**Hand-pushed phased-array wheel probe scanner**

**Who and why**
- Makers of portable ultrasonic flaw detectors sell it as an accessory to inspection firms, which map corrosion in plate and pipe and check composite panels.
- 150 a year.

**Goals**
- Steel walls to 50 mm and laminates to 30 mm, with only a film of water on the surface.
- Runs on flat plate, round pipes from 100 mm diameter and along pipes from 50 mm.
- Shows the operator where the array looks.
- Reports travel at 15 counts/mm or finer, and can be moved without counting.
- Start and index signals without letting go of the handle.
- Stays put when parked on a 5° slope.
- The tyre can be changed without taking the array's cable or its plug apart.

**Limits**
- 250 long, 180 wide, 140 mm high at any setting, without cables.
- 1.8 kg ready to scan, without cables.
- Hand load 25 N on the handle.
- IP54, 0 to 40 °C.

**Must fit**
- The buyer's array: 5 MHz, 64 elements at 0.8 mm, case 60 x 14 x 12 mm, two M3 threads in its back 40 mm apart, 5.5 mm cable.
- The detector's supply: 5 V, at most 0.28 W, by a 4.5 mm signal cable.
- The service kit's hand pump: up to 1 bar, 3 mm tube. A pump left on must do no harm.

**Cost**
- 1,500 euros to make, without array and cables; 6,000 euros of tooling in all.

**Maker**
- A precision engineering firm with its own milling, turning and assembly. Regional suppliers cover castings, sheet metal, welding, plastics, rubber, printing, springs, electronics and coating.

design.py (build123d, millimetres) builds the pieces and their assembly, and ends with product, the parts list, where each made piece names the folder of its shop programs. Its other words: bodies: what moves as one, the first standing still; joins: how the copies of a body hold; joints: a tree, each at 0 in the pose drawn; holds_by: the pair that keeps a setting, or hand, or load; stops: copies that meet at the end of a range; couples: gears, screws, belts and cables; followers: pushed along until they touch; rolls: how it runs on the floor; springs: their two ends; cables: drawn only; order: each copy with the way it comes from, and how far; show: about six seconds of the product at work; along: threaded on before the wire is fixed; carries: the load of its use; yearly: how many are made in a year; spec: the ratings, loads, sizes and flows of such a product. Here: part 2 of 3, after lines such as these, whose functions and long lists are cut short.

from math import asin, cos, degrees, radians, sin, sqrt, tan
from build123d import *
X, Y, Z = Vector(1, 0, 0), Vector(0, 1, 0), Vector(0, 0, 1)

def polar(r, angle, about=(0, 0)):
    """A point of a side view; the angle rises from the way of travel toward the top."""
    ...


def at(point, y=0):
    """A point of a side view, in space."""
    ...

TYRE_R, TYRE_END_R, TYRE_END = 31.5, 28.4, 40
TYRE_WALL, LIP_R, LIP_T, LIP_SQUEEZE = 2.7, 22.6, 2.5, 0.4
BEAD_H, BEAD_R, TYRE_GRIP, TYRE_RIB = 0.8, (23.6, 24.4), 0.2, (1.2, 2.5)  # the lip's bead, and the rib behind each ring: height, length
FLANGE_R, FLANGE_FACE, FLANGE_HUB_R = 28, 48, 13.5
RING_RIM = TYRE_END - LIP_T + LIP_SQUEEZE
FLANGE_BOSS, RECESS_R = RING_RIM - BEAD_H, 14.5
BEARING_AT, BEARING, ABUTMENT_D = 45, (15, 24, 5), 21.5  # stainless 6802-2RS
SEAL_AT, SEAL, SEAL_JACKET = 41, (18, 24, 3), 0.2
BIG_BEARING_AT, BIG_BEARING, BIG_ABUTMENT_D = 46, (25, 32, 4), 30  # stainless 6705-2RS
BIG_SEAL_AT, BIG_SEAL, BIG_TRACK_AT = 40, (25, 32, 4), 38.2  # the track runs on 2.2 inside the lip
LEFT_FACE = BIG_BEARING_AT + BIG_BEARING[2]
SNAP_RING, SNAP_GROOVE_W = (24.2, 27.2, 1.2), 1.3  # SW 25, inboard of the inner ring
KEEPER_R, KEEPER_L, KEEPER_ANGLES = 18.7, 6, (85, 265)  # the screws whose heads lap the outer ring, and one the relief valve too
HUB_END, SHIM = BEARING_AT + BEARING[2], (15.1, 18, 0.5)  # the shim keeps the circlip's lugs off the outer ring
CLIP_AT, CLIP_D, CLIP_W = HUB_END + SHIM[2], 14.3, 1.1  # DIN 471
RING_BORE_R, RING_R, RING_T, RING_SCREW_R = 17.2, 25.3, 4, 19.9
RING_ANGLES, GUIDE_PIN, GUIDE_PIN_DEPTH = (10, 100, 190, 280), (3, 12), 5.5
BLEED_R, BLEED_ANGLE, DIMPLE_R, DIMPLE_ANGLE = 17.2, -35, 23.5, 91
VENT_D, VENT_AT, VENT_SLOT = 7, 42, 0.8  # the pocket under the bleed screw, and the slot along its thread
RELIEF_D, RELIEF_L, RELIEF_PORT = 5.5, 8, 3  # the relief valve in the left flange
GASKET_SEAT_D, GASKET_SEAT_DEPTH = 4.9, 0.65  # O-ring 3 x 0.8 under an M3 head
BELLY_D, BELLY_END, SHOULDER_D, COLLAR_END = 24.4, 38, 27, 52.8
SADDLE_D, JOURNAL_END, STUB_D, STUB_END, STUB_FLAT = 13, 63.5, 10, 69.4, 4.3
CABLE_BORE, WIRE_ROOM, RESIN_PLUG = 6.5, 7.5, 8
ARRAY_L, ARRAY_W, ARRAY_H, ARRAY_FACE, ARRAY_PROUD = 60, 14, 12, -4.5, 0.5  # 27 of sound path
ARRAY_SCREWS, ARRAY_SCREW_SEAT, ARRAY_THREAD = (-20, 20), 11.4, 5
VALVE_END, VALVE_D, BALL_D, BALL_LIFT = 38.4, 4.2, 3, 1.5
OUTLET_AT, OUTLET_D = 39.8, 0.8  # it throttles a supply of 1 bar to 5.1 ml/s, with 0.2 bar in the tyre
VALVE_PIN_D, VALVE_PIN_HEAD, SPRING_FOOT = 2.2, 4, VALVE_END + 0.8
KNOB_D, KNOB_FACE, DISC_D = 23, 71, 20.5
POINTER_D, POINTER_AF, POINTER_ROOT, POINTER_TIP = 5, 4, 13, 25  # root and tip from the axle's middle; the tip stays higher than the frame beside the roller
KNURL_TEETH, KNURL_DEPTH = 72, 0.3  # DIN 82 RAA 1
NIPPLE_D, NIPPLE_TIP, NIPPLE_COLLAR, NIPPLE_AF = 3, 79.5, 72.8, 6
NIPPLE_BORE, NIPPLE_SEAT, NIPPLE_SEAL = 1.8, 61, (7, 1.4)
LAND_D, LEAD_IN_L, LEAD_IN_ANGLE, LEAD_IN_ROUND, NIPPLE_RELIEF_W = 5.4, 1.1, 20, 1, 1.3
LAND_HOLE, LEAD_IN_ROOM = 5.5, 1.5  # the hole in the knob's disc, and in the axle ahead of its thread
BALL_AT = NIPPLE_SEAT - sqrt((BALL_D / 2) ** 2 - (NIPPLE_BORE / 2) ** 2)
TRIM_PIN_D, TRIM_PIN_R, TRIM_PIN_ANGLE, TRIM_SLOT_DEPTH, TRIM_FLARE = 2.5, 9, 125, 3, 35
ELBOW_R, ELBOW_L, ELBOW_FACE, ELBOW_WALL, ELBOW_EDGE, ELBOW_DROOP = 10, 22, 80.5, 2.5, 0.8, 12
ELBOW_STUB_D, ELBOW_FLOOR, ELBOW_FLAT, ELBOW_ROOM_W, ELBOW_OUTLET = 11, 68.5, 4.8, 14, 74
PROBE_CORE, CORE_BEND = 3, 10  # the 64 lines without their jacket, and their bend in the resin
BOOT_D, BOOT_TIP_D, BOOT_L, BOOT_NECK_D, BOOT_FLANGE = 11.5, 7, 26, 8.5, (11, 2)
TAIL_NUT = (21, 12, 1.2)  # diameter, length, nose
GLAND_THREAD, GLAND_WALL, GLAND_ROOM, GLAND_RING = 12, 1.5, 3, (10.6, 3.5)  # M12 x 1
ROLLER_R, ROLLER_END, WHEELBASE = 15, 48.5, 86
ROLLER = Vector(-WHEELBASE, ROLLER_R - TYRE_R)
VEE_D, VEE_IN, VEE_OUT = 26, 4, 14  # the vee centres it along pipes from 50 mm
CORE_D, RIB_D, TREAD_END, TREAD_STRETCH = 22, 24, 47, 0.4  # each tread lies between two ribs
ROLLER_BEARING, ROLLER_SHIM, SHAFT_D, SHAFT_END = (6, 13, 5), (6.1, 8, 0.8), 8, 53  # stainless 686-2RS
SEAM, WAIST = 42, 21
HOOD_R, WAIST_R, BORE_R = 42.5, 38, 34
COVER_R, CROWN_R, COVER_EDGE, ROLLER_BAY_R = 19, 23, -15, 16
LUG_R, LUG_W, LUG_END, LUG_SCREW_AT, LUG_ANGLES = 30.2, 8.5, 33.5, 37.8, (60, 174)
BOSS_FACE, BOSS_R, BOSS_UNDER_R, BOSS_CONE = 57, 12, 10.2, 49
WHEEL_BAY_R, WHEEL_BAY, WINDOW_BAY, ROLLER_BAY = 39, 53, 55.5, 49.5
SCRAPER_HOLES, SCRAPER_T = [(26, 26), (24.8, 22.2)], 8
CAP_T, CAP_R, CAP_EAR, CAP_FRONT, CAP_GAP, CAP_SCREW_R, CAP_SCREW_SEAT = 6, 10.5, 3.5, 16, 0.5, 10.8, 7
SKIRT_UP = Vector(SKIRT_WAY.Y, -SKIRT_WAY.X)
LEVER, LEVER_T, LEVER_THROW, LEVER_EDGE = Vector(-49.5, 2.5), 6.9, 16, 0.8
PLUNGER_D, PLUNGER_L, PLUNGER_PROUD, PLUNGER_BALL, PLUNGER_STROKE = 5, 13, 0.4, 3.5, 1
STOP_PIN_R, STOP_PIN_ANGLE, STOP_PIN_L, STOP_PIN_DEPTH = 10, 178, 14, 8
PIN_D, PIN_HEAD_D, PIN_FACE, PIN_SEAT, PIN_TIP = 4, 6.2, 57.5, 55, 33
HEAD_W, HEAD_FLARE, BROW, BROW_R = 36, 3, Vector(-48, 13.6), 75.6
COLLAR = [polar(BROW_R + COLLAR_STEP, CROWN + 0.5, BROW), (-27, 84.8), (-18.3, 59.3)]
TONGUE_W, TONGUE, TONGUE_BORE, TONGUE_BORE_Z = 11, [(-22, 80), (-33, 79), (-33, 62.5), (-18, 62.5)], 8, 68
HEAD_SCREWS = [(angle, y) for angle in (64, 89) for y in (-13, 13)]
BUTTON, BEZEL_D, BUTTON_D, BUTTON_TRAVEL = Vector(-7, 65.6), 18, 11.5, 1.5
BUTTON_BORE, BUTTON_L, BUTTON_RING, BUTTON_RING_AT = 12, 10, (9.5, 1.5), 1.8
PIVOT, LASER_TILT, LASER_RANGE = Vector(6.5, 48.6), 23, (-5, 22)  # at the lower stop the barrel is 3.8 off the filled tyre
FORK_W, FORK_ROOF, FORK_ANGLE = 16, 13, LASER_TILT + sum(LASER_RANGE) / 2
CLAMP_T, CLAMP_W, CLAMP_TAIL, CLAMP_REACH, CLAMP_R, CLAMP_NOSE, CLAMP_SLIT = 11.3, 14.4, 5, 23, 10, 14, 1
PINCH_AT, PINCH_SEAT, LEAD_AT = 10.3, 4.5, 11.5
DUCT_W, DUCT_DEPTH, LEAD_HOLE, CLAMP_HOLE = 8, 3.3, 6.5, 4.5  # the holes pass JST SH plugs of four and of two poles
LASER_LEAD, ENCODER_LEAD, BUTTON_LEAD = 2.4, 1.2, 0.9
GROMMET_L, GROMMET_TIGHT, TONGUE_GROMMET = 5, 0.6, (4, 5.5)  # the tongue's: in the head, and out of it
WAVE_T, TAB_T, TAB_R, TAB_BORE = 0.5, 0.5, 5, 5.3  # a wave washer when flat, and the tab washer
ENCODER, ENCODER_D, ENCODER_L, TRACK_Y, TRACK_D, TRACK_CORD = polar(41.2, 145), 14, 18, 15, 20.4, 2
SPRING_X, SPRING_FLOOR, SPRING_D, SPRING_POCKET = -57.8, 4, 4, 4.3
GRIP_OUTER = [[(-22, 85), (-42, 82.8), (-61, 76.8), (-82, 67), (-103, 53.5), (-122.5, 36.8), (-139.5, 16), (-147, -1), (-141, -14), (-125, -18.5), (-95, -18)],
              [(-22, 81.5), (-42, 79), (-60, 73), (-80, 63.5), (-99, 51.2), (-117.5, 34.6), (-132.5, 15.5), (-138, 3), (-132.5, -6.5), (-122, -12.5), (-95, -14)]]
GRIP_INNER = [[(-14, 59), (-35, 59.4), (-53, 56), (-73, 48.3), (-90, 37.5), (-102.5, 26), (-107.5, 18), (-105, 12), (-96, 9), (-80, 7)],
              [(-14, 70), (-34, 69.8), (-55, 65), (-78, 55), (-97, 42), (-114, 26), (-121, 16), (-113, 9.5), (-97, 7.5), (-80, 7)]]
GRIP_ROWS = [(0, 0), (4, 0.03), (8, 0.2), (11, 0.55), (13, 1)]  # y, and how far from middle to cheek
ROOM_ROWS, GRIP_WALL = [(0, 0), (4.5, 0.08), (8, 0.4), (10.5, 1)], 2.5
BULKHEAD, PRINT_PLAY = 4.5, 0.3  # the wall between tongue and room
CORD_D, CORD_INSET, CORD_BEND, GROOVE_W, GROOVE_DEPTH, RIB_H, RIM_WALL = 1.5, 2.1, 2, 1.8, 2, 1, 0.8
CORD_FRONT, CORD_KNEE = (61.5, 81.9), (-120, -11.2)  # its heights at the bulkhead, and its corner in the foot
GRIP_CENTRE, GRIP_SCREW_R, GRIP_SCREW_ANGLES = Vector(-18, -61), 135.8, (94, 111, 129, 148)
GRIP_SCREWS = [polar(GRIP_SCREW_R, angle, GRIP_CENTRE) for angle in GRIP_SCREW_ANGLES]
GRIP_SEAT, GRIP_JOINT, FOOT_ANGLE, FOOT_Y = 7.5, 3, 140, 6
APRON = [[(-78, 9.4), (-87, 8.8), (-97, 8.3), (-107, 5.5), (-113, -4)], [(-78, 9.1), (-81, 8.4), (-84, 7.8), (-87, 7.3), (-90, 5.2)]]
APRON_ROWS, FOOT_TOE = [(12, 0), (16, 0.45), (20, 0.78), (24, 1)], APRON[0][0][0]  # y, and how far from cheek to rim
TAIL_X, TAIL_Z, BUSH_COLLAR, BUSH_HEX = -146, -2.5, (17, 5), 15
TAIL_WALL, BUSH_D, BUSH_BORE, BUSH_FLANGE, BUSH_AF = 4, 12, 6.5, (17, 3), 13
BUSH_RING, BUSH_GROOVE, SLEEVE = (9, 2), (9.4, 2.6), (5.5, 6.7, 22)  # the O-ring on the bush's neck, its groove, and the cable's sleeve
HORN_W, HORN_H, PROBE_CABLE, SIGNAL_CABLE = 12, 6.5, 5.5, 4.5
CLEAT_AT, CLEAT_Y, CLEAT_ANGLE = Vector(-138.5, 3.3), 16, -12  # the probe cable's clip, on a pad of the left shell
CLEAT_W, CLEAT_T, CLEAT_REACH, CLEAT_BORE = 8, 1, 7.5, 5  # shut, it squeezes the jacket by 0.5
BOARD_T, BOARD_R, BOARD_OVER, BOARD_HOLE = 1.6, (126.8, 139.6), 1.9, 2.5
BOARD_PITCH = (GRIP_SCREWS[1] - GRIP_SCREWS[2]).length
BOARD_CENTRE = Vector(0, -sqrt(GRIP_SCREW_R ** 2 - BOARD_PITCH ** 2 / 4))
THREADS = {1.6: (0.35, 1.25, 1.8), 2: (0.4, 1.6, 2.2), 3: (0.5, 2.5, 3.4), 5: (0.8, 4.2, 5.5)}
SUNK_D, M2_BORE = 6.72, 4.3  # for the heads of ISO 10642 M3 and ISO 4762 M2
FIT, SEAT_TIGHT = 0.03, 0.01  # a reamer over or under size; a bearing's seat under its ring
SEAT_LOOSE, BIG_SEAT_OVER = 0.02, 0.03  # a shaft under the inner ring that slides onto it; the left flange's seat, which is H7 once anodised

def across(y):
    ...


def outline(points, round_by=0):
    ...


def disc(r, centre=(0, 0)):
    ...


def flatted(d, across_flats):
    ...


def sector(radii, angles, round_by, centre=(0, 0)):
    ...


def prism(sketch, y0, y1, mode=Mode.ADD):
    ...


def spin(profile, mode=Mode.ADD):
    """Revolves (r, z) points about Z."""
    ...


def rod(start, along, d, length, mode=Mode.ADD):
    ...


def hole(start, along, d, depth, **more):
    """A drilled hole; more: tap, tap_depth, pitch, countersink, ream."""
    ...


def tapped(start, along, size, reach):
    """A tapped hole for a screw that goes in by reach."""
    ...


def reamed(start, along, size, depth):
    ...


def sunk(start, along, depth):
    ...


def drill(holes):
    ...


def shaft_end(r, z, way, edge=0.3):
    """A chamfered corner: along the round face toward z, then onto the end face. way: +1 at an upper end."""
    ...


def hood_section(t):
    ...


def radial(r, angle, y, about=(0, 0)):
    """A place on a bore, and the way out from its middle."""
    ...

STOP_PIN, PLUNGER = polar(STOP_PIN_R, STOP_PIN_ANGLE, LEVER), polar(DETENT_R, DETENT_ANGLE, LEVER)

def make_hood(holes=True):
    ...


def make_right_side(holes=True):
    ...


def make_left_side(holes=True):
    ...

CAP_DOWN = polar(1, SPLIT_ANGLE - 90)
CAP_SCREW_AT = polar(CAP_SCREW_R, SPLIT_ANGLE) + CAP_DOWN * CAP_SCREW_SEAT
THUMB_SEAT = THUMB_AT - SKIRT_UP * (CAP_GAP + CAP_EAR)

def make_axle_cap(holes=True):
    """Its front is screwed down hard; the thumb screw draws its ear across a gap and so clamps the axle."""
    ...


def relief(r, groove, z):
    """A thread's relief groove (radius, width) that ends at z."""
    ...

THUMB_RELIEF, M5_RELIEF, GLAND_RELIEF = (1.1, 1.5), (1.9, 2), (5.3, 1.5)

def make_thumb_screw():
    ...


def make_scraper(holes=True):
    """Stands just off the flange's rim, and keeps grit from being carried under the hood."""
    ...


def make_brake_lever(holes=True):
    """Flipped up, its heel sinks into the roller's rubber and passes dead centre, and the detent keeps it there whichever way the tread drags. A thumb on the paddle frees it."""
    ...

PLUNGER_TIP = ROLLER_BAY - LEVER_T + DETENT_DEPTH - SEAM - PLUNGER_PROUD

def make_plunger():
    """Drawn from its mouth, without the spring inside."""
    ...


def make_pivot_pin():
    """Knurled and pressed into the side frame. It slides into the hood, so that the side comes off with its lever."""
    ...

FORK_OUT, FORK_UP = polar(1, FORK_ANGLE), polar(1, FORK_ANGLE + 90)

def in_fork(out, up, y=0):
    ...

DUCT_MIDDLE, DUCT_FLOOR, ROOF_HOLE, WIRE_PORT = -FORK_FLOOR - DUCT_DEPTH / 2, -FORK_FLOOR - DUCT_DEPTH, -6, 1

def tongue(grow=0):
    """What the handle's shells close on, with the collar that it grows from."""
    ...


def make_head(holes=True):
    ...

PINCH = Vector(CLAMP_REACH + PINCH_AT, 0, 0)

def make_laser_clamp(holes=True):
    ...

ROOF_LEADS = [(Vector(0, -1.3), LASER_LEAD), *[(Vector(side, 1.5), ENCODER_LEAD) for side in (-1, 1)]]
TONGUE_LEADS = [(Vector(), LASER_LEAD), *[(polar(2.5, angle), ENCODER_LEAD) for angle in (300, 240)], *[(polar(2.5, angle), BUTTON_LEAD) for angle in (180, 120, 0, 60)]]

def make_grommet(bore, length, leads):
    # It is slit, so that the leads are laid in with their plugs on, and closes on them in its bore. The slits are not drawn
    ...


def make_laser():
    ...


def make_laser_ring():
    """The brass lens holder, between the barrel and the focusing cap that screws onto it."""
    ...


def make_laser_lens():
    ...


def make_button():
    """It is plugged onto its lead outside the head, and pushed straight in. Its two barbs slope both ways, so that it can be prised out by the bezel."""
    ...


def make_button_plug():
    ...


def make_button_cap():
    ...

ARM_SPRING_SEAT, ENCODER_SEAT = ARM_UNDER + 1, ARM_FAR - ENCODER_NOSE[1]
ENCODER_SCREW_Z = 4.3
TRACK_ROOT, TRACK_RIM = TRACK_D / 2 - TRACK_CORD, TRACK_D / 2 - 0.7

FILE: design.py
ENCODER_WHEEL = [(1.515, -2), *shaft_end(TRACK_RIM, -2, -1, 0.2)[::-1], (TRACK_RIM, -1), (TRACK_ROOT, -1), (TRACK_ROOT, 1), (TRACK_RIM, 1), *shaft_end(TRACK_RIM, 2, 1, 0.2),
                 (4.5, 2), *shaft_end(4.5, 6.5, 1), (1.515, 6.5)]
ENCODER_WHEEL_HOLES = [hole((4.5, 0, ENCODER_SCREW_Z), -X, THREADS[2][1], 4.8, tap=2, tap_depth=4)]


def make_encoder_wheel():
    with BuildPart() as wheel:
        spin(ENCODER_WHEEL)
        drill(ENCODER_WHEEL_HOLES)
    return wheel.part


# ---------------------------------------------------------------- handle

def grip_edge(rows, t, inset=0):
    points = [Vector(a) + (Vector(b) - Vector(a)) * t for a, b in zip(*rows)]
    ways = [(points[min(k + 1, len(points) - 1)] - points[max(k - 1, 0)]).normalized() for k in range(len(points))]
    return [point + Vector(-way.Y, way.X) * inset for point, way in zip(points, ways)]


def grip_section(t, wall=0):
    outer, inner = grip_edge(GRIP_OUTER, t, wall), grip_edge(GRIP_INNER, t, -wall)
    if wall:
        outer, inner = outer[:7], inner[:7]
    with BuildSketch() as sketch:
        with BuildLine():
            Spline(*outer)
            Spline(*inner)
            Line(outer[0], inner[0])
            Line(outer[-1], inner[-1])
        make_face()
    return sketch.sketch


def apron_section(t):
    back = grip_edge(APRON, t)
    with BuildSketch() as sketch:
        with BuildLine():
            Spline(*back)
            Polyline(back[-1], ROLLER, (FOOT_TOE, ROLLER.Y), back[0])
        make_face()
    return sketch.sketch


CLEAT = Plane(at(CLEAT_AT, CLEAT_Y), x_dir=at(polar(1, CLEAT_ANGLE)), z_dir=Y)
CORD_X, BUSH_SEAL_AT = TONGUE[1][0] - (BULKHEAD + PRINT_PLAY) / 2, (TAIL_WALL + PRINT_PLAY) / 2
GROMMET_SEAT_D = TONGUE_BORE - 0.8


def cord_line(upper, over=0):
    """The upper or lower seam, from the tongue's grommet to the O-ring on the tail's bush. It runs into both by "over"."""
    side, tail = (1 if upper else -1), TAIL_X + BUSH_SEAL_AT
    start, corner = (CORD_X, TONGUE_BORE_Z + side * (GROMMET_SEAT_D / 2 - over)), (CORD_X, CORD_FRONT[upper])
    end = (tail, TAIL_Z + side * (BUSH_D / 2 + PRINT_PLAY - over))
    with BuildLine(mode=Mode.PRIVATE) as line:
        Line(start, corner)
        if upper:
            brow = (tail, TAIL_Z + BUSH_D / 2 + 1.5)
            Spline(corner, *grip_edge(GRIP_OUTER, 0, CORD_INSET)[1:7], brow)
            Line(brow, end)
        else:
            Spline(corner, *grip_edge(GRIP_INNER, 0, -CORD_INSET)[2:7], CORD_KNEE)
            Polyline(CORD_KNEE, (tail, CORD_KNEE[1]), end)
    wire = line.wire()
    return wire.fillet_2d(CORD_BEND, [v for v in wire.vertices() if min((Vector(v) - Vector(p)).length for p in (start, end)) > 0.01])


def seam(width):
    with BuildSketch() as sketch:
        for upper in (True, False):
            SlotArc(cord_line(upper, 1), width)
    return sketch.sketch


def make_cord(upper):
    path = across(-(GROOVE_DEPTH + RIB_H) / 2) * cord_line(upper)
    with BuildPart() as cord:
        sweep(Plane(path @ 0, z_dir=path % 0) * disc(CORD_D / 2), path)
    return cord.part


def handle_shell(side):
    """side: -1 for the right shell, which has the screws' heads, 1 for the left, which has the inserts."""
    cheek = side * GRIP_ROWS[-1][0]
    tail, collar_way = Vector(TAIL_X, 0, TAIL_Z), (Vector(COLLAR[2]) - Vector(COLLAR[1])).normalized()
    with BuildPart() as room:
        loft([across(side * y) * grip_section(t, GRIP_WALL) for y, t in ROOM_ROWS])
        prism(outline([(TONGUE[1][0] - BULKHEAD, 50), (0, 50), (0, 90), (TONGUE[1][0] - BULKHEAD, 90)]), -20, 20, Mode.SUBTRACT)
    with BuildPart() as shell:
        loft([across(side * y) * grip_section(t) for y, t in GRIP_ROWS])
        # At the tail, a boss for the bush, and a horn that guards its nut.
        rod(tail, X, BUSH_COLLAR[0] + 4, 12)
        horn_top, horn_end = TAIL_Z - TAIL_NUT[0] / 2 - 0.5, TAIL_X - BUSH_COLLAR[1] - TAIL_NUT[1] - 1
        prism(outline([(horn_end, horn_top), (horn_end, horn_top - HORN_H), (-122, horn_top - HORN_H + 2), (-122, horn_top)], 2), -HORN_W / 2, HORN_W / 2)
        prism(outline([(TAIL_X, TAIL_Z), (TAIL_X, horn_top - 1), (TAIL_X + 10, horn_top - 1), (TAIL_X + 10, TAIL_Z)]), -HORN_W / 3, HORN_W / 3)
        split(bisect_by=Plane.XZ, keep=Keep.TOP if side < 0 else Keep.BOTTOM)
        rod(tail, -X, TAIL_NUT[0], 5, Mode.SUBTRACT)
        if side > 0:
            with BuildSketch(CLEAT):
                with Locations((0, CLEAT_REACH / 2)):
                    RectangleRounded(CLEAT_W + 1, CLEAT_REACH + CLEAT_W + 1, 3)
            extrude(amount=-CLEAT_Y * 0.75)
        # The foot and its apron sit on the roller's cover, and the front end against the head's collar.
        prism(apron_section(0), 0, side * APRON_ROWS[0][0])
        loft([across(side * y) * apron_section(t) for y, t in APRON_ROWS])
        for shape in (disc(CROWN_R, ROLLER), hood_section(0)):
            prism(shape, -SEAM, SEAM, Mode.SUBTRACT)
        prism(outline([Vector(COLLAR[1]) - collar_way * 5 - X * PRINT_PLAY, Vector(COLLAR[2]) + collar_way * 5 - X * PRINT_PLAY, (0, 50), (0, 90)]), -20, 20, Mode.SUBTRACT)
        # Inside: the room for board and leads, the sealed seam round it, seats for bush, tongue and grommet, and the screws' bosses
        add(room.part, mode=Mode.SUBTRACT)
        if side > 0:
            prism(seam(GROOVE_W - 2 * PRINT_PLAY), -RIB_H, 1)
        else:
            prism(seam(GROOVE_W + 2 * RIM_WALL), -GROOVE_DEPTH - RIM_WALL, 0)
            prism(seam(GROOVE_W), -GROOVE_DEPTH, 1, Mode.SUBTRACT)
        rod(tail, X, BUSH_D + 2 * PRINT_PLAY, TAIL_WALL, Mode.SUBTRACT)
        extrude(Plane(tail + X * TAIL_WALL, x_dir=Y, z_dir=X) * flatted(BUSH_FLANGE[0] + 2 * PRINT_PLAY, BUSH_AF + 2 * PRINT_PLAY), BUSH_FLANGE[1] + 2, dir=X, mode=Mode.SUBTRACT)
        prism(outline([(-142, -7), (-126, -7), (-118, 22), (-128, 22)], 2), -5, 5, Mode.SUBTRACT)
        prism(tongue(PRINT_PLAY), -TONGUE_W / 2, TONGUE_W / 2, Mode.SUBTRACT)
        rod((TONGUE[1][0], 0, TONGUE_BORE_Z), -X, GROMMET_SEAT_D, BULKHEAD + 1, Mode.SUBTRACT)
        for k, point in enumerate(GRIP_SCREWS):
            joint = side * TONGUE_W / 2 if k == 0 else GRIP_JOINT - BOARD_T * (side < 0 and k < 3)
            if k:
                rod(at(point, joint), side * Y, 6.4, abs(cheek - side * 2 - joint))
            if side < 0:
                rod(at(point, cheek), Y, THREADS[2][2] + PRINT_PLAY, 20, Mode.SUBTRACT)
                rod(at(point, -GRIP_SEAT), -Y, M2_BORE, 10, Mode.SUBTRACT)
            else:
                rod(at(point), Y, 7, GRIP_JOINT, Mode.SUBTRACT)
                rod(at(point, joint), Y, 3, 10.5 - joint, Mode.SUBTRACT)
        rod(*radial(CROWN_R - 1, FOOT_ANGLE, side * FOOT_Y, ROLLER), 4, 8, Mode.SUBTRACT)
        if side > 0:
            rod(CLEAT.origin, -Y, 4, 6.5, Mode.SUBTRACT)
    return shell.part


def make_right_handle():
    return handle_shell(-1)


def make_left_handle():
    return handle_shell(1)


def gland_tip(nut):
    return nut[1] - GLAND_WALL - GLAND_ROOM


def gland_spigot(shoulder, nut):
    """The threaded end that a gland's nut screws onto, from its shoulder on."""
    start = shoulder + GLAND_RELIEF[1]
    return [(GLAND_RELIEF[0], shoulder), (GLAND_RELIEF[0], start), (GLAND_THREAD / 2, start), *shaft_end(GLAND_THREAD / 2, shoulder + gland_tip(nut), 1, 0.7)]


def nut_outside(d, length, nose):
    return [*shaft_end(d / 2, 0, -1)[::-1], *shaft_end(d / 2, length, 1, nose)]


def nut_bores(nut, cable):
    """Diameter and depth of the thread, the ring's room and the cable's hole."""
    return (GLAND_THREAD, gland_tip(nut) + 1.5), (GLAND_THREAD - 1, nut[1] - GLAND_WALL), (cable + 1, nut[1])


def gland_nut(nut, cable):
    with BuildPart() as part:
        spin([(0, 0), *nut_outside(*nut), (0, nut[1])])
        for d, depth in nut_bores(nut, cable):
            rod((0, 0, 0), Z, d, depth, Mode.SUBTRACT)
    return part.part


def make_tail_nut():
    return gland_nut(TAIL_NUT, SIGNAL_CABLE)


BUSH_TIP, BUSH_NECK = BUSH_COLLAR[1] + gland_tip(TAIL_NUT), -TAIL_WALL - PRINT_PLAY
BUSH_END = BUSH_NECK - BUSH_FLANGE[1]
BUSH_GROOVE_AT = (-BUSH_SEAL_AT - BUSH_GROOVE[1] / 2, -BUSH_SEAL_AT + BUSH_GROOVE[1] / 2)
TAIL_BUSH = [(BUSH_BORE / 2 + 1, BUSH_END), (BUSH_FLANGE[0] / 2, BUSH_END), (BUSH_FLANGE[0] / 2, BUSH_NECK), (BUSH_D / 2, BUSH_NECK),
             *relief(BUSH_D / 2, (BUSH_GROOVE[0] / 2, BUSH_GROOVE[1]), BUSH_GROOVE_AT[1]), (BUSH_D / 2, BUSH_GROOVE_AT[1]), (BUSH_D / 2, 0), (BUSH_COLLAR[0] / 2, 0),
             (BUSH_COLLAR[0] / 2, BUSH_COLLAR[1]), *gland_spigot(BUSH_COLLAR[1], TAIL_NUT), (BUSH_BORE / 2, BUSH_TIP), (BUSH_BORE / 2, BUSH_END + 1)]


def make_tail_bush():
    """The body of the signal cable's gland, with a hexagon outside. The shells close on an O-ring in its neck, and on two flats of its inner flange."""
    with BuildPart() as bush:
        spin(TAIL_BUSH)
        with Locations(*[(side * (BUSH_AF / 2 + 2), 0, BUSH_NECK) for side in (-1, 1)]):
            Box(4, BUSH_FLANGE[0], BUSH_FLANGE[1], align=(Align.CENTER, Align.CENTER, Align.MAX), mode=Mode.SUBTRACT)
        with BuildSketch():
            Circle(BUSH_COLLAR[0])
            RegularPolygon(BUSH_HEX / 2, 6, major_radius=False, mode=Mode.SUBTRACT)
        extrude(amount=BUSH_COLLAR[1], mode=Mode.SUBTRACT)
    return bush.part


def board_outline():
    half = degrees(asin(BOARD_PITCH / 2 / GRIP_SCREW_R)) + BOARD_OVER
    return sector(BOARD_R, (90 - half, 90 + half), 1.5, BOARD_CENTRE)


def make_board():
    with BuildPart() as board:
        extrude(board_outline(), BOARD_T, dir=Z)
        for side in (-1, 1):
            rod((side * BOARD_PITCH / 2, 0, 0), Z, BOARD_HOLE, BOARD_T, Mode.SUBTRACT)
    return board.part


# ---------------------------------------------------------------- wheel, drawn along Z with +Z to the right

RING_AT = FLANGE_BOSS - RING_T
TYRE_CROWN = (TYRE_END ** 2 + (TYRE_R - TYRE_END_R) ** 2) / (2 * (TYRE_R - TYRE_END_R))


def crowned(end_r, end, r):
    ThreePointArc((end_r, -end), (r, 0), (end_r, end))


def tyre_radius(z, depth=0):
    """The radius at a station, on the running face or that deep under it."""
    return TYRE_R - TYRE_CROWN + sqrt((TYRE_CROWN - depth) ** 2 - z ** 2)


RIB_FOOT = RING_AT - TYRE_RIB[1]


def make_tyre():
    """Drawn free. Each ring snaps in behind a rib, squeezes the lip by a sixth, and locks its bead."""
    lip, seat, inner = TYRE_END - LIP_T, RING_R - TYRE_GRIP, tyre_radius(RIB_FOOT, TYRE_WALL)
    end = [(TYRE_END_R, TYRE_END), (LIP_R, TYRE_END), (LIP_R, lip - BEAD_H), (BEAD_R[0], lip - BEAD_H), (BEAD_R[1], lip), (seat, lip),
           (seat, RING_AT), (RING_R - TYRE_RIB[0], RING_AT), (RING_R - TYRE_RIB[0], RING_AT - 0.8), (inner, RIB_FOOT)]
    with BuildPart() as tyre:
        with BuildSketch(Plane.XZ):
            with BuildLine():
                crowned(TYRE_END_R, TYRE_END, TYRE_R)
                crowned(inner, RIB_FOOT, TYRE_R - TYRE_WALL)
                for side in (-1, 1):
                    Polyline(*[(r, side * z) for r, z in end])
            make_face()
        revolve(axis=Axis.Z)
    return tyre.part


RING_OUTSIDE = [*shaft_end(RING_R, RING_AT, -1)[::-1], *shaft_end(RING_R, RING_RIM, 1)]
RING_INSIDE = [(BEAD_R[1], RING_RIM), (BEAD_R[0], FLANGE_BOSS), (RING_BORE_R, FLANGE_BOSS), (RING_BORE_R, RING_AT)]
RING_HOLES = [
    *[hole(polar(RING_SCREW_R, angle) + Z * FLANGE_BOSS, -Z, 3.2, RING_T + 1, countersink=3.8) for angle in RING_ANGLES],
    *[tapped(polar(RING_SCREW_R, angle + 45) + Z * FLANGE_BOSS, -Z, 3, RING_T + 0.5) for angle in RING_ANGLES],
]


def make_tyre_ring():
    """One ring serves both ends: plain holes for the screws from inside, or for the guide pins and the relief valve's water; tapped ones for the screws from outside."""
    with BuildPart() as ring:
        spin([*RING_OUTSIDE, *RING_INSIDE])
        drill(RING_HOLES)
    return ring.part


FLANGE_SPIGOT = [(LIP_R - 0.1, TYRE_END), *shaft_end(LIP_R - 0.1, FLANGE_BOSS, -1, 0.4)]


def flange_rim(face):
    return [(FLANGE_R - 0.9, face), (FLANGE_R - 0.4, face - 0.5), (FLANGE_R, TYRE_END + 1), (FLANGE_R, TYRE_END)]


def flange_bores(seal_at, seal, bearing_at, bearing, web_d, tight):
    """The seal goes in from the wet side, so that the water presses it onto the web; the bearing meets the web from outside."""
    r, back, seat, end = seal[1] / 2, seal_at + seal[2], (bearing[1] - tight) / 2, bearing_at + bearing[2]
    return ([(r + 0.3, seal_at), (r, seal_at + 0.5), (r, back), (web_d / 2, back)],
            [(web_d / 2, bearing_at), (seat, bearing_at), (seat, end - 0.3), (seat + 0.3, end)])


SEAL_SEAT, BEARING_SEAT = flange_bores(SEAL_AT, SEAL, BEARING_AT, BEARING, ABUTMENT_D, SEAT_TIGHT)
BIG_SEAL_SEAT, BIG_BEARING_SEAT = flange_bores(BIG_SEAL_AT, BIG_SEAL, BIG_BEARING_AT, BIG_BEARING, BIG_ABUTMENT_D, -BIG_SEAT_OVER)
VALVE_FLANGE = {
    "face": FLANGE_FACE, "outside": [*shaft_end(FLANGE_HUB_R, HUB_END, 1)[::-1], (FLANGE_HUB_R, FLANGE_FACE), *flange_rim(FLANGE_FACE)],
    "wet": [(RECESS_R, FLANGE_BOSS), (RECESS_R, SEAL_AT), *SEAL_SEAT], "dry": BEARING_SEAT,
    "seats": [polar(BLEED_R, BLEED_ANGLE)],
    "holes": [*[tapped(polar(RING_SCREW_R, angle) + Z * FLANGE_BOSS, Z, 3, 10 - RING_T) for angle in RING_ANGLES],
              tapped(polar(BLEED_R, BLEED_ANGLE) + Z * FLANGE_FACE, -Z, 3, FLANGE_FACE - VENT_AT + 0.5),
              hole(polar(DIMPLE_R, DIMPLE_ANGLE) + Z * FLANGE_FACE, -Z, 3, 1.5, countersink=3.6)],
}
GUIDE_PINS, OUTER_SCREWS = [polar(RING_SCREW_R, angle) for angle in RING_ANGLES[::2]], [polar(RING_SCREW_R, angle + 45) for angle in RING_ANGLES]
KEEPERS, RELIEF_AT = [polar(KEEPER_R, angle) + Z * LEFT_FACE for angle in KEEPER_ANGLES], polar(RING_SCREW_R, RING_ANGLES[1]) + Z * LEFT_FACE
PLAIN_FLANGE = {
    "face": LEFT_FACE, "outside": flange_rim(LEFT_FACE), "wet": [(BIG_SEAL_SEAT[0][0], FLANGE_BOSS), *BIG_SEAL_SEAT], "dry": BIG_BEARING_SEAT, "seats": OUTER_SCREWS,
    "holes": [*[hole(point + Z * LEFT_FACE, -Z, 3.3, LEFT_FACE - FLANGE_BOSS + 1) for point in OUTER_SCREWS],
              *[tapped(point, -Z, 3, KEEPER_L) for point in KEEPERS],
              hole(RELIEF_AT, -Z, RELIEF_PORT, LEFT_FACE - FLANGE_BOSS + 1), reamed(RELIEF_AT, -Z, RELIEF_D - FIT, RELIEF_L - 0.2),
              *[reamed(point + Z * FLANGE_BOSS, Z, GUIDE_PIN[0] - FIT, GUIDE_PIN_DEPTH + 2) for point in GUIDE_PINS]],
}


def flange(face, outside, wet, dry, seats, holes):
    with BuildPart() as part:
        spin([*outside, *FLANGE_SPIGOT, *wet, *dry])
        for point in seats:
            rod(point + Z * face, -Z, GASKET_SEAT_D, GASKET_SEAT_DEPTH, Mode.SUBTRACT)
        drill(holes)
    return part.part


def make_valve_flange():
    """With this end up, the pocket under the bleed screw is the water's highest point, and the recess round the axle opens into it."""
    with BuildPart() as part:
        add(flange(**VALVE_FLANGE))
        rod(VALVE_FLANGE["seats"][0] + Z * VENT_AT, -Z, VENT_D, VENT_AT - FLANGE_BOSS, Mode.SUBTRACT)
    return part.part


def make_plain_flange():
    """Two pins find the ring and clock it before the screws reach it. The flange slides onto its bearing (H7), and two screws' heads keep the outer ring at the web."""
    return flange(**PLAIN_FLANGE)


def make_relief_valve():
    """A cartridge that is pressed in flush, onto the cone of its reamed hole. Its poppet and spring aren't drawn."""
    r, port = RELIEF_D / 2 + 0.025, RELIEF_PORT / 2
    with BuildPart() as valve:
        spin([(0, 1 - RELIEF_L), (port, 1 - RELIEF_L), (port, -RELIEF_L), *shaft_end(r, -RELIEF_L, -1, 0.4)[::-1], (r, 0), (port, 0), (port, -1), (0, -1)])
    return valve.part


def make_bleed_screw():
    """Opened by two turns, it vents along the slot in its thread. Shut, its O-ring seals round the slot's end."""
    length = FLANGE_FACE - VENT_AT
    with BuildPart() as screw:
        add(make_cap_screw(3, length))
        with Locations((1.5, 0, -length / 2)):
            Box(2 * VENT_SLOT, VENT_SLOT, length, mode=Mode.SUBTRACT)
    return screw.part


JOURNAL_R, SNAP_GROOVE = SADDLE_D / 2 - 0.02, (-BIG_BEARING_AT, SNAP_GROOVE_W - BIG_BEARING_AT)
JOURNAL = [(JOURNAL_R, COLLAR_END), (JOURNAL_R, JOURNAL_END)]
STUB_FLAT_AT, POCKET_ENDS = JOURNAL_END + 0.5, (-ARRAY_L / 2 - WIRE_ROOM, ARRAY_L / 2 + 0.3)
AXLE_SEAT_R, BIG_SEAT_R = (BEARING[0] - SEAT_LOOSE) / 2, (BIG_BEARING[0] - SEAT_LOOSE) / 2

AXLE_RIGHT = [(SHOULDER_D / 2, -LEFT_FACE), (BIG_SEAT_R, -LEFT_FACE), *relief(BIG_SEAT_R, (SNAP_RING[0] / 2, SNAP_GROOVE_W), SNAP_GROOVE[1]),
              (BIG_SEAT_R, SNAP_GROOVE[1]), (BIG_SEAT_R, -BIG_TRACK_AT), (BELLY_D / 2, POCKET_ENDS[0]),
              *shaft_end(BELLY_D / 2, BELLY_END, 1, 1), (SEAL[0] / 2, BELLY_END), (SEAL[0] / 2, SEAL_AT + SEAL[2]), (SEAL[0] / 2 - 0.3, BEARING_AT),
              (AXLE_SEAT_R, BEARING_AT), (AXLE_SEAT_R, CLIP_AT), (CLIP_D / 2, CLIP_AT), (CLIP_D / 2, CLIP_AT + CLIP_W), (AXLE_SEAT_R, CLIP_AT + CLIP_W),
              *shaft_end(AXLE_SEAT_R, COLLAR_END, 1), *JOURNAL, (STUB_D / 2 - 0.015, JOURNAL_END), *shaft_end(STUB_D / 2 - 0.015, STUB_END, 1)]
AXLE_LEFT = [*shaft_end(SHOULDER_D / 2, COLLAR_END, 1), *JOURNAL, (ELBOW_STUB_D / 2 - 0.015, JOURNAL_END), *shaft_end(ELBOW_STUB_D / 2 - 0.015, ELBOW_FLOOR, 1)]
NIPPLE_PLAIN = STUB_END - NIPPLE_SEAL[1]
NIPPLE_THREAD_START, NIPPLE_THREAD_END = NIPPLE_PLAIN - LEAD_IN_ROOM, NIPPLE_SEAT - 1.5
POCKET_W, POCKET_FLOOR = ARRAY_W + 0.2, ARRAY_FACE + ARRAY_H
FLAT_ENDS, FLAT_AT, SCREW_FLAT = (POCKET_ENDS[0], POCKET_ENDS[1] + 3), ARRAY_FACE + ARRAY_PROUD, 8
AXLE_HOLES = [
    hole((SEAL[0] / 2, 0, OUTLET_AT), -X, OUTLET_D, (SEAL[0] - VALVE_D) / 2 + 0.5),
    hole((0, 0, -ELBOW_FLOOR), Z, CABLE_BORE, 2, countersink=CABLE_BORE + 1),
    *[sunk((0, ARRAY_SCREW_SEAT, z), -Y, ARRAY_SCREW_SEAT - POCKET_FLOOR + 1) for z in ARRAY_SCREWS],
]


def plan_of(width, ends, corner):
    """A rectangle along the axle, seen from above."""
    return outline([(-width / 2, ends[0]), (width / 2, ends[0]), (width / 2, ends[1]), (-width / 2, ends[1])], corner)


def make_axle():
    """Two screws draw the array onto the floor of its pocket. The belly is cut away below, so that no bubble stays under the array's face."""
    with BuildPart() as axle:
        spin([(0, -ELBOW_FLOOR), *[(r, -z) for r, z in reversed(AXLE_LEFT)], *AXLE_RIGHT, (0, STUB_END)])
        prism(plan_of(SHOULDER_D, FLAT_ENDS, 0), -BELLY_D, FLAT_AT, Mode.SUBTRACT)
        prism(plan_of(POCKET_W, POCKET_ENDS, 3.2), -BELLY_D, POCKET_FLOOR, Mode.SUBTRACT)
        for z in ARRAY_SCREWS:
            prism(plan_of(SHOULDER_D, (z - SCREW_FLAT / 2, z + SCREW_FLAT / 2), 0), ARRAY_SCREW_SEAT, BELLY_D, Mode.SUBTRACT)
        rod((0, 0, -ELBOW_FLOOR), Z, CABLE_BORE, ELBOW_FLOOR - ARRAY_L / 2, Mode.SUBTRACT)
        for d, end in ((VALVE_D, VALVE_END), (5, NIPPLE_THREAD_END), (LAND_HOLE, NIPPLE_THREAD_START), (NIPPLE_SEAL[0], NIPPLE_PLAIN)):
            rod((0, 0, STUB_END), -Z, d, STUB_END - end, Mode.SUBTRACT)
        with Locations((0, -STUB_FLAT - 1, STUB_FLAT_AT + 4.5), (0, ELBOW_FLAT + 1, -STUB_FLAT_AT - 4.5)):
            Box(STUB_D, 2, 9, mode=Mode.SUBTRACT)
        drill(AXLE_HOLES)
    return axle.part


def array_plan():
    return plan_of(ARRAY_W, (-ARRAY_L / 2, ARRAY_L / 2), 3.3)


def make_array():
    """Its back is parallel to its face and has two tapped holes. The cable leaves its left end."""
    with BuildPart() as array:
        prism(array_plan(), ARRAY_FACE, POCKET_FLOOR)
        chamfer(array.faces().sort_by(Axis.Y)[-1].edges(), 0.5)
        for z in ARRAY_SCREWS:
            rod((0, POCKET_FLOOR, z), -Y, 3, ARRAY_THREAD, Mode.SUBTRACT)
    return array.part


def make_potting():
    """Resin fills the room in which the cable bends while the array is swung in, and seals the cable in the axle's bore."""
    with BuildPart() as resin:
        prism(plan_of(POCKET_W, POCKET_ENDS, 3.2), FLAT_AT, POCKET_FLOOR)
        split(bisect_by=Plane.XY.offset(-ARRAY_L / 2), keep=Keep.BOTTOM)
        rod((0, 0, -ARRAY_L / 2), -Z, CABLE_BORE, WIRE_ROOM + RESIN_PLUG)
        rod((0, 0, -ARRAY_L / 2), -Z, PROBE_CORE, WIRE_ROOM + RESIN_PLUG, Mode.SUBTRACT)
    return resin.part


KNOB = [(STUB_D / 2, JOURNAL_END), *shaft_end(KNOB_D / 2, JOURNAL_END, -1)[::-1], *shaft_end(KNOB_D / 2, KNOB_FACE, 1), (DISC_D / 2 + 0.05, KNOB_FACE),
        (DISC_D / 2 + 0.05, STUB_END), (STUB_D / 2, STUB_END)]
KNOB_SCREW_AT = (JOURNAL_END + STUB_END) / 2
TRIM_PIN = polar(TRIM_PIN_R, TRIM_PIN_ANGLE)
KNOB_HOLES = [tapped((0, -KNOB_D / 2, KNOB_SCREW_AT), Y, 3, (KNOB_D - STUB_D) / 2 + 0.5), reamed(TRIM_PIN + Z * JOURNAL_END, Z, TRIM_PIN_D - FIT, KNOB_FACE - JOURNAL_END)]


def make_knob():
    with BuildPart() as knob:
        spin(KNOB)
        with BuildSketch(Plane.XY.offset(JOURNAL_END)):
            with PolarLocations(KNOB_D / 2, KNURL_TEETH):
                RegularPolygon(KNURL_DEPTH, 4)
        extrude(amount=KNOB_FACE - JOURNAL_END, mode=Mode.SUBTRACT)
        drill(KNOB_HOLES)
    return knob.part


POINTER_L, POINTER_NECK = POINTER_ROOT - STUB_FLAT, POINTER_ROOT - KNOB_D / 2
POINTER = [(0, -POINTER_L), *shaft_end(1.5, -POINTER_L, -1, 0.4)[::-1], (1.5, 0), *shaft_end(POINTER_D / 2, 0, -1)[::-1], (POINTER_D / 2, 6),
           (0.8, POINTER_TIP - POINTER_ROOT), (0, POINTER_TIP - POINTER_ROOT)]


def make_pointer():
    """It shows where the beam lies along the travel. Its M3 end bears on the axle's flat, and so clocks the knob and itself to the array."""
    with BuildPart() as pointer:
        spin(POINTER)
        Box(POINTER_AF, 2 * POINTER_D, 4 * POINTER_TIP, mode=Mode.INTERSECT)
    return pointer.part


KNOB_DISC = [(LAND_HOLE / 2, STUB_END), (DISC_D / 2, STUB_END), *shaft_end(DISC_D / 2, KNOB_FACE, 1, 0.2), (LAND_HOLE / 2, KNOB_FACE)]


def make_knob_disc():
    with BuildPart() as face:
        spin(KNOB_DISC)
    return face.part


LEAD_IN_AT = NIPPLE_PLAIN - LEAD_IN_L
NIPPLE_THREAD = LEAD_IN_AT - NIPPLE_RELIEF_W
NIPPLE_LAND = [(LAND_D / 2 - LEAD_IN_L * tan(radians(LEAD_IN_ANGLE)), LEAD_IN_AT), (LAND_D / 2, NIPPLE_PLAIN), (LAND_D / 2, KNOB_FACE)]
NIPPLE = [(NIPPLE_BORE / 2, NIPPLE_SEAT), *shaft_end(2.5, NIPPLE_SEAT, -1, 0.6)[::-1], *relief(2.5, (M5_RELIEF[0], NIPPLE_RELIEF_W), LEAD_IN_AT), *NIPPLE_LAND,
          (3.4, KNOB_FACE), *shaft_end(3.4, NIPPLE_COLLAR, 1), (NIPPLE_D / 2, NIPPLE_COLLAR), (NIPPLE_D / 2, NIPPLE_TIP - 3), (NIPPLE_D / 2 + 0.25, NIPPLE_TIP - 2.5),
          (NIPPLE_D / 2 - 0.1, NIPPLE_TIP), (NIPPLE_BORE / 2, NIPPLE_TIP)]


def make_nipple():
    """For 3 mm tube; M5 into the axle. The edge of its bore is the rubber ball's seat."""
    with BuildPart() as nipple:
        spin(NIPPLE)
        fillet(nipple.edges().filter_by_position(Axis.Z, NIPPLE_PLAIN - 0.01, NIPPLE_PLAIN + 0.01).filter_by(GeomType.CIRCLE), LEAD_IN_ROUND)
        Box(NIPPLE_AF, 10, 4 * NIPPLE_TIP, mode=Mode.INTERSECT)
    return nipple.part


VALVE_STOP = BALL_AT - BALL_D / 2 - BALL_LIFT
VALVE_PIN = [(0, VALVE_END), (VALVE_PIN_HEAD / 2, VALVE_END), (VALVE_PIN_HEAD / 2, SPRING_FOOT), (VALVE_PIN_D / 2, SPRING_FOOT), *shaft_end(VALVE_PIN_D / 2, VALVE_STOP, 1), (0, VALVE_STOP)]


def make_valve_pin():
    """The valve's spring stands on its head; its shank guides the spring and stops the ball."""
    with BuildPart() as pin:
        spin(VALVE_PIN)
    return pin.part


ELBOW_SCREW_AT, ELBOW_SCREW_WAY = Z * (JOURNAL_END + ELBOW_FLOOR) / 2, polar(1, ELBOW_DROOP - 90)
ELBOW_HOLES = [
    tapped(ELBOW_SCREW_AT + ELBOW_SCREW_WAY * ELBOW_R, -ELBOW_SCREW_WAY, 3, ELBOW_R - ELBOW_STUB_D / 2 + 0.5),
    hole((-ELBOW_L, 0, ELBOW_OUTLET), X, BOOT_NECK_D, ELBOW_WALL + 1, countersink=BOOT_NECK_D + 0.6),
    reamed(Z * JOURNAL_END, Z, ELBOW_STUB_D, ELBOW_FLOOR - JOURNAL_END + 2),
]


def elbow_room():
    rear, half = ELBOW_WALL - ELBOW_L, ELBOW_ROOM_W / 2
    with BuildSketch() as sketch:
        add(outline([(rear, -half), (half, -half), (half, half), (rear, half)]))
        fillet([v for v in sketch.vertices() if v.X < 0], 1.6)
        fillet([v for v in sketch.vertices() if v.X > 0], half - 0.5)
    return Plane.XY.offset(ELBOW_FLOOR) * sketch.sketch


def make_elbow(holes=True):
    """It turns the probe cable to the rear. A set screw on a flat clocks it on the axle, and the cable is laid in through its open face."""
    with BuildPart() as elbow:
        with BuildSketch(Plane.XY.offset(JOURNAL_END)) as sketch:
            Circle(ELBOW_R)
            Rectangle(ELBOW_L, 2 * ELBOW_R, align=(Align.MAX, Align.CENTER))
            fillet(sketch.vertices().sort_by(Axis.X)[:2], 3)
        extrude(amount=ELBOW_FACE - JOURNAL_END)
        chamfer(elbow.faces().sort_by(Axis.Z)[-1].edges(), ELBOW_EDGE)
        extrude(elbow_room(), ELBOW_FACE - ELBOW_FLOOR, dir=Z, mode=Mode.SUBTRACT)
        if holes:
            drill(ELBOW_HOLES)
    return elbow.part


def make_boot():
    """Drawn from the elbow's end face. It tapers, so that a pull to the side bends the cable over its whole length."""
    r, neck, flange_r, back = PROBE_CABLE / 2, BOOT_NECK_D / 2, BOOT_FLANGE[0] / 2, -ELBOW_WALL - BOOT_FLANGE[1]
    with BuildPart() as boot:
        spin([(r, back), (flange_r, back), (flange_r, -ELBOW_WALL), (neck, -ELBOW_WALL), (neck, 0), (BOOT_D / 2, 0), (BOOT_D / 2, 3), (BOOT_TIP_D / 2, BOOT_L), (r, BOOT_L)])
    return boot.part


def make_elbow_potting():
    """Resin fills the elbow flush. It holds the lines in their bend, and anchors jacket, screen and boot."""
    bend, jacket = Vector(-CORE_BEND, 0, ELBOW_OUTLET - CORE_BEND), Vector(-CORE_BEND, 0, ELBOW_OUTLET)
    with BuildPart() as resin:
        extrude(elbow_room(), ELBOW_FACE - ELBOW_FLOOR, dir=Z)
        revolve(Plane.XY.offset(bend.Z) * disc(PROBE_CORE / 2), Axis(bend, -Y), 90, mode=Mode.SUBTRACT)
        rod(jacket, -X, PROBE_CABLE, ELBOW_L, Mode.SUBTRACT)
        rod((ELBOW_WALL + BOOT_FLANGE[1] - ELBOW_L, 0, ELBOW_OUTLET), -X, BOOT_FLANGE[0], ELBOW_WALL + BOOT_FLANGE[1], Mode.SUBTRACT)
    return resin.part


def make_snap_ring():
    with BuildPart() as ring:
        with BuildSketch():
            Circle(SNAP_RING[1] / 2)
            Circle(SNAP_RING[0] / 2, mode=Mode.SUBTRACT)
            Rectangle(2, SNAP_RING[1], align=(Align.CENTER, Align.MIN), mode=Mode.SUBTRACT)
        extrude(amount=SNAP_RING[2])
    return ring.part


def make_circlip():
    with BuildPart() as clip:
        with BuildSketch():
            with Locations((0, 0.3)):
                Circle(8.9)
            with Locations((-2.3, -9), (2.3, -9)):
                Circle(1.8)
                Circle(0.85, mode=Mode.SUBTRACT)
            Circle(CLIP_D / 2, mode=Mode.SUBTRACT)
            with Locations((0, -9)):
                Rectangle(1.4, 6, mode=Mode.SUBTRACT)
        extrude(amount=1)
    return clip.part


def make_lip_seal(track, seat, width):
    """Drawn free: the lip 0.2 inside its track, the rubber jacket over the size of its H8 seat. Its hollow is packed with grease, and holds no air."""
    r, outer = track / 2, (seat + SEAL_JACKET) / 2
    with BuildPart() as seal:
        spin([(outer, 0), (outer, width), (r + 0.6, width), (r - 0.2, 1), (r - 0.2, 0.4), (r + 0.8, 0.4), (r + 1.4, 2), (outer - 1, 2), (outer - 1, 0)])
    return seal.part


# ---------------------------------------------------------------- roller

ROLLER_SEAT = ROLLER_END - ROLLER_BEARING[2]
CORE_OUTSIDE = [(RIB_D / 2, VEE_IN), (CORE_D / 2, VEE_IN), (CORE_D / 2, TREAD_END), (RIB_D / 2, TREAD_END), *shaft_end(RIB_D / 2, ROLLER_END, 1, 0.8)]
CORE_SEAT_R, SHAFT_SEAT_R = (ROLLER_BEARING[1] - SEAT_TIGHT) / 2, (ROLLER_BEARING[0] - SEAT_LOOSE) / 2
CORE_BORE = [(CORE_SEAT_R + 0.3, ROLLER_END), (CORE_SEAT_R, ROLLER_END - 0.3), (CORE_SEAT_R, ROLLER_SEAT), (5.25, ROLLER_SEAT)]
SHAFT = [(SHAFT_D / 2, ROLLER_SEAT), (SHAFT_SEAT_R, ROLLER_SEAT), *shaft_end(SHAFT_SEAT_R, SHAFT_END, 1)]
SHAFT_HOLES = [tapped((0, 0, side * SHAFT_END), -side * Z, 3, 10 - BOSS_FACE + SHAFT_END) for side in (-1, 1)]


def both_ends(half):
    return [*half, *[(r, -z) for r, z in reversed(half)]]


def make_roller_core():
    with BuildPart() as core:
        spin(both_ends([*CORE_OUTSIDE, *CORE_BORE]))
    return core.part


def make_roller_shaft():
    with BuildPart() as shaft:
        spin(both_ends([*SHAFT, (0, SHAFT_END)]))
        drill(SHAFT_HOLES)
    return shaft.part


TREAD_BORE_R = (CORE_D - TREAD_STRETCH) / 2
TREAD = [(TREAD_BORE_R, VEE_IN), (VEE_D / 2, VEE_IN), (ROLLER_R, VEE_OUT), *shaft_end(ROLLER_R, TREAD_END, 1, 0.6), (TREAD_BORE_R, TREAD_END)]


def make_tread():
    with BuildPart() as tread:
        spin(TREAD)
    return tread.part


# ---------------------------------------------------------------- standard parts

HEADS = {1.6: (3, 1.5), 2: (3.8, 1.5), 3: (5.5, 2.5)}  # ISO 4762: head, key


def socket(top, key, depth):
    with BuildSketch(mode=Mode.PRIVATE) as sketch:
        RegularPolygon(key / 2, 6, major_radius=False)
    extrude(Plane.XY.offset(top) * sketch.sketch, depth, dir=-Z, mode=Mode.SUBTRACT)


def make_cap_screw(d, length):
    head, key = HEADS[d]
    with BuildPart() as screw:
        spin([(0, -length), *shaft_end(d / 2, -length, -1, 0.12 * d)[::-1], (d / 2, 0), (head / 2, 0), *shaft_end(head / 2, d, 1, 0.09 * d), (0, d)])
        socket(d, key, 0.55 * d)
    return screw.part


def make_sunk_screw(length):
    with BuildPart() as screw:
        spin([(0, -length), *shaft_end(1.5, -length, -1)[::-1], (1.5, 1.5 - SUNK_D / 2), (SUNK_D / 2, 0), (0, 0)])
        socket(0, 2, 1.3)
    return screw.part


def make_flanged_screw(length):
    """ISO 7380-2 M3."""
    with BuildPart() as screw:
        spin([(0, -length), *shaft_end(1.5, -length, -1)[::-1], (1.5, 0), (3.45, 0), (3.45, 0.7), (2.6, 0.7), (2.1, 1.3), (1.3, 1.65), (0, 1.65)])
        socket(1.65, 2, 1.1)
    return screw.part


def make_cable_clip():
    """Drawn shut; the cable runs along X."""
    r = CLEAT_BORE / 2
    with BuildPart() as clip:
        with BuildSketch(Plane.YZ):
            add(outline([(-CLEAT_W / 2, 0), (CLEAT_REACH, 0), (CLEAT_REACH, 2 * CLEAT_T), (-CLEAT_W / 2, 2 * CLEAT_T)]))
            with Locations((CLEAT_REACH, r + CLEAT_T)):
                Circle(r + CLEAT_T)
                Circle(r, mode=Mode.SUBTRACT)
        extrude(amount=CLEAT_W / 2, both=True)
        rod((0, 0, 0), Z, THREADS[3][2], 2 * CLEAT_T, Mode.SUBTRACT)
    return clip.part


def make_set_screw(d, length):
    with BuildPart() as screw:
        spin([(0, -length), *shaft_end(d / 2, -length, -1, 0.12 * d)[::-1], (d / 2, 0), (0, 0)])
        socket(0, {2: 0.9, 3: 1.5}[d], 0.52 * d)
    return screw.part


def make_dowel(d, length):
    with BuildPart() as pin:
        spin([(0, 0), *shaft_end(d / 2, 0, -1, d / 10)[::-1], *shaft_end(d / 2, length, 1, d / 10), (0, length)])
    return pin.part


def make_tube(bore, d, z0, z1):
    with BuildPart() as tube:
        spin([(bore / 2, z0), (d / 2, z0), (d / 2, z1), (bore / 2, z1)])
    return tube.part


def make_o_ring(bore, cord):
    with BuildPart() as ring:
        Torus((bore + cord) / 2, cord / 2)
    return ring.part


def make_ball(d):
    with BuildPart() as ball:
        Sphere(d / 2)
    return ball.part


SPRING_WIRE, ARM_SPRING_FREE, VALVE_SPRING_FREE = 0.5, 13, 21.5
ARM_SPRING_L, VALVE_SPRING_D, VALVE_SPRING_WIRE = ARM_SPRING_SEAT - SPRING_FLOOR, 2.8, 0.2
VALVE_SPRING_L = BALL_AT - sqrt((BALL_D / 2) ** 2 - (VALVE_SPRING_D / 2 - VALVE_SPRING_WIRE) ** 2) - SPRING_FOOT


def make_arm_spring():
    return make_tube(SPRING_D - 2 * SPRING_WIRE, SPRING_D, 0, ARM_SPRING_L)


def make_valve_spring():
    return make_tube(VALVE_SPRING_D - 2 * VALVE_SPRING_WIRE, VALVE_SPRING_D, 0, VALVE_SPRING_L)


# ---------------------------------------------------------------- assembly

FRAME = Pos(0, 0, TYRE_R)
RIGHT, LEFT = Rot(90, 0, 0), Rot(-90, 0, 0)  # they turn a piece's +Z to that side
ENDS = (RIGHT, LEFT)
WHEEL, FAR_END = FRAME * RIGHT, FRAME * LEFT
ROLLER_ENDS = [FRAME * Pos(at(ROLLER)) * end for end in ENDS]
LASER_ARM = FRAME * Pos(at(PIVOT)) * Rot(0, -LASER_TILT, 0)
LASER_AXIS = LASER_ARM * Pos(CLAMP_REACH, 0, 0)
TRACK = FRAME * Pos(at(ENCODER, TRACK_Y)) * LEFT
TAIL = FRAME * Location(Plane((TAIL_X, 0, TAIL_Z), x_dir=Z, z_dir=-X))
BOARD = Plane(at((GRIP_SCREWS[1] + GRIP_SCREWS[2]) / 2, GRIP_JOINT), x_dir=at(GRIP_SCREWS[1] - GRIP_SCREWS[2]), z_dir=-Y)
BUTTONS = [FRAME * Pos(at(BUTTON)) * end * Pos(0, 0, HEAD_W / 2) for end in ENDS]


def driven(start, along):
    """The place of a screw whose head bears at start and whose shank points along."""
    return Location(Plane(start, z_dir=-Vector(along)))


LUG_SCREWS = [radial(LUG_R, angle, side * LUG_SCREW_AT) for side in (-1, 1) for angle in LUG_ANGLES]
FOOT_SCREWS = [radial(ROLLER_BAY_R, FOOT_ANGLE, side * FOOT_Y, ROLLER) for side in (-1, 1)]
CAP_Y = WHEEL_BAY + CAP_T / 2
ELBOW = FAR_END * Rot(0, 0, -ELBOW_DROOP)
DETENT = FRAME * Pos(at(PLUNGER, -SEAM - PLUNGER_PROUD)) * RIGHT
ROOF_PORT = Plane(in_fork(ROOF_HOLE, FORK_ROOF - 1), x_dir=at(FORK_OUT), z_dir=at(FORK_UP))
TONGUE_PORT = Plane((TONGUE[1][0] - TONGUE_GROMMET[1], 0, TONGUE_BORE_Z), x_dir=Y, z_dir=X)

if __name__ == "__main__":
    cap, thumb, scraper, pin, ring, tread = make_axle_cap(), make_thumb_screw(), make_scraper(), make_pivot_pin(), make_tyre_ring(), make_tread()
    button, button_cap, gasket, guide_pin = make_button(), make_button_cap(), make_o_ring(3, 0.8), make_dowel(*GUIDE_PIN)
    sunk_screw = {length: make_sunk_screw(length) for length in (8, 10, 12, 20)}
    cap_screw = {size: make_cap_screw(*size) for size in ((1.6, 12), (2, 10), (2, 16), (3, 10), (3, 12))}
    small_inner, small_outer = make_tube(ROLLER_BEARING[0], 8.2, 0, ROLLER_BEARING[2]), make_tube(8.6, ROLLER_BEARING[1], 0, ROLLER_BEARING[2])
    grip_insert, foot_insert = make_tube(2, 3, -4, 0), make_tube(3, 4, -5, 0)
    sleeve, shim, small_shim = [make_tube(bore, d, 0, length) for bore, d, length in (SLEEVE, SHIM, ROLLER_SHIM)]
    outer_screw, keeper, button_plug, button_seal = make_flanged_screw(20), make_flanged_screw(KEEPER_L), make_button_plug(), make_o_ring(*BUTTON_RING)
    assembly = Compound(children=[
        FRAME * make_hood(),  # Hood-1
        FRAME * make_right_side(),  # Right side-1
        FRAME * make_left_side(),  # Left side-1
        *[FRAME * driven(*place) * sunk_screw[8] for place in LUG_SCREWS],  # Lug screw
        *[FRAME * Pos(at(LEVER)) * end * pin for end in ENDS],  # Pivot pin
        *[FRAME * Pos(0, side * (WHEEL_BAY - SCRAPER_T / 2), 0) * scraper for side in (-1, 1)],  # Scraper
        *[FRAME * driven(at(point, side * (WHEEL_BAY - SCRAPER_T)), side * Y) * cap_screw[1.6, 12] for side in (-1, 1) for point in SCRAPER_HOLES],  # Scraper screw
        *[FRAME * Pos(0, side * CAP_Y, 0) * cap for side in (-1, 1)],  # Axle cap
        *[FRAME * driven(at(CAP_SCREW_AT, side * CAP_Y), -at(CAP_DOWN)) * cap_screw[3, 12] for side in (-1, 1)],  # Cap screw
        *[FRAME * driven(at(THUMB_SEAT, side * CAP_Y), at(SKIRT_UP)) * thumb for side in (-1, 1)],  # Thumb screw
        FRAME * Pos(0, LEVER_T / 2 - ROLLER_BAY, 0) * make_brake_lever(),  # Brake lever-1
        FRAME * Pos(at(LEVER, -SEAM - 0.1)) * RIGHT * make_tube(4.3, 9, 0, WAVE_T),  # Lever washer-1
        FRAME * Pos(at(STOP_PIN, STOP_PIN_DEPTH - SEAM)) * RIGHT * make_dowel(PIN_D, STOP_PIN_L),  # Stop pin-1
        DETENT * make_plunger(),  # Plunger-1
        DETENT * Pos(0, 0, PLUNGER_TIP - PLUNGER_BALL / 2) * make_ball(PLUNGER_BALL),  # Plunger ball-1
        FRAME * make_head(),  # Head-1
        *[FRAME * driven(*radial(BORE_R, angle, y)) * sunk_screw[10] for angle, y in HEAD_SCREWS],  # Head screw
        FRAME * Location(ROOF_PORT) * make_grommet(LEAD_HOLE, GROMMET_L, ROOF_LEADS),  # Head grommet-1
        FRAME * Location(TONGUE_PORT) * make_grommet(TONGUE_BORE, sum(TONGUE_GROMMET), TONGUE_LEADS),  # Tongue grommet-1
        *[place * button for place in BUTTONS],  # Button
        *[place * button_cap for place in BUTTONS],  # Button cap
        *[place * Pos(0, 0, -BUTTON_RING_AT) * button_seal for place in BUTTONS],  # Button seal
        *[place * button_plug for place in BUTTONS],  # Button plug
        LASER_ARM * make_laser_clamp(),  # Laser clamp-1
        LASER_ARM * driven(PINCH - Y * PINCH_SEAT, Y) * cap_screw[2, 10],  # Pinch screw-1
        LASER_ARM * Pos(LEAD_AT, 0, -CLAMP_T / 2 - 0.5) * make_grommet(CLAMP_HOLE, GROMMET_L, [(Vector(), LASER_LEAD)]),  # Clamp grommet-1
        LASER_AXIS * make_laser(),  # Laser-1
        LASER_AXIS * make_laser_ring(),  # Laser ring-1
        LASER_AXIS * make_laser_lens(),  # Laser lens-1
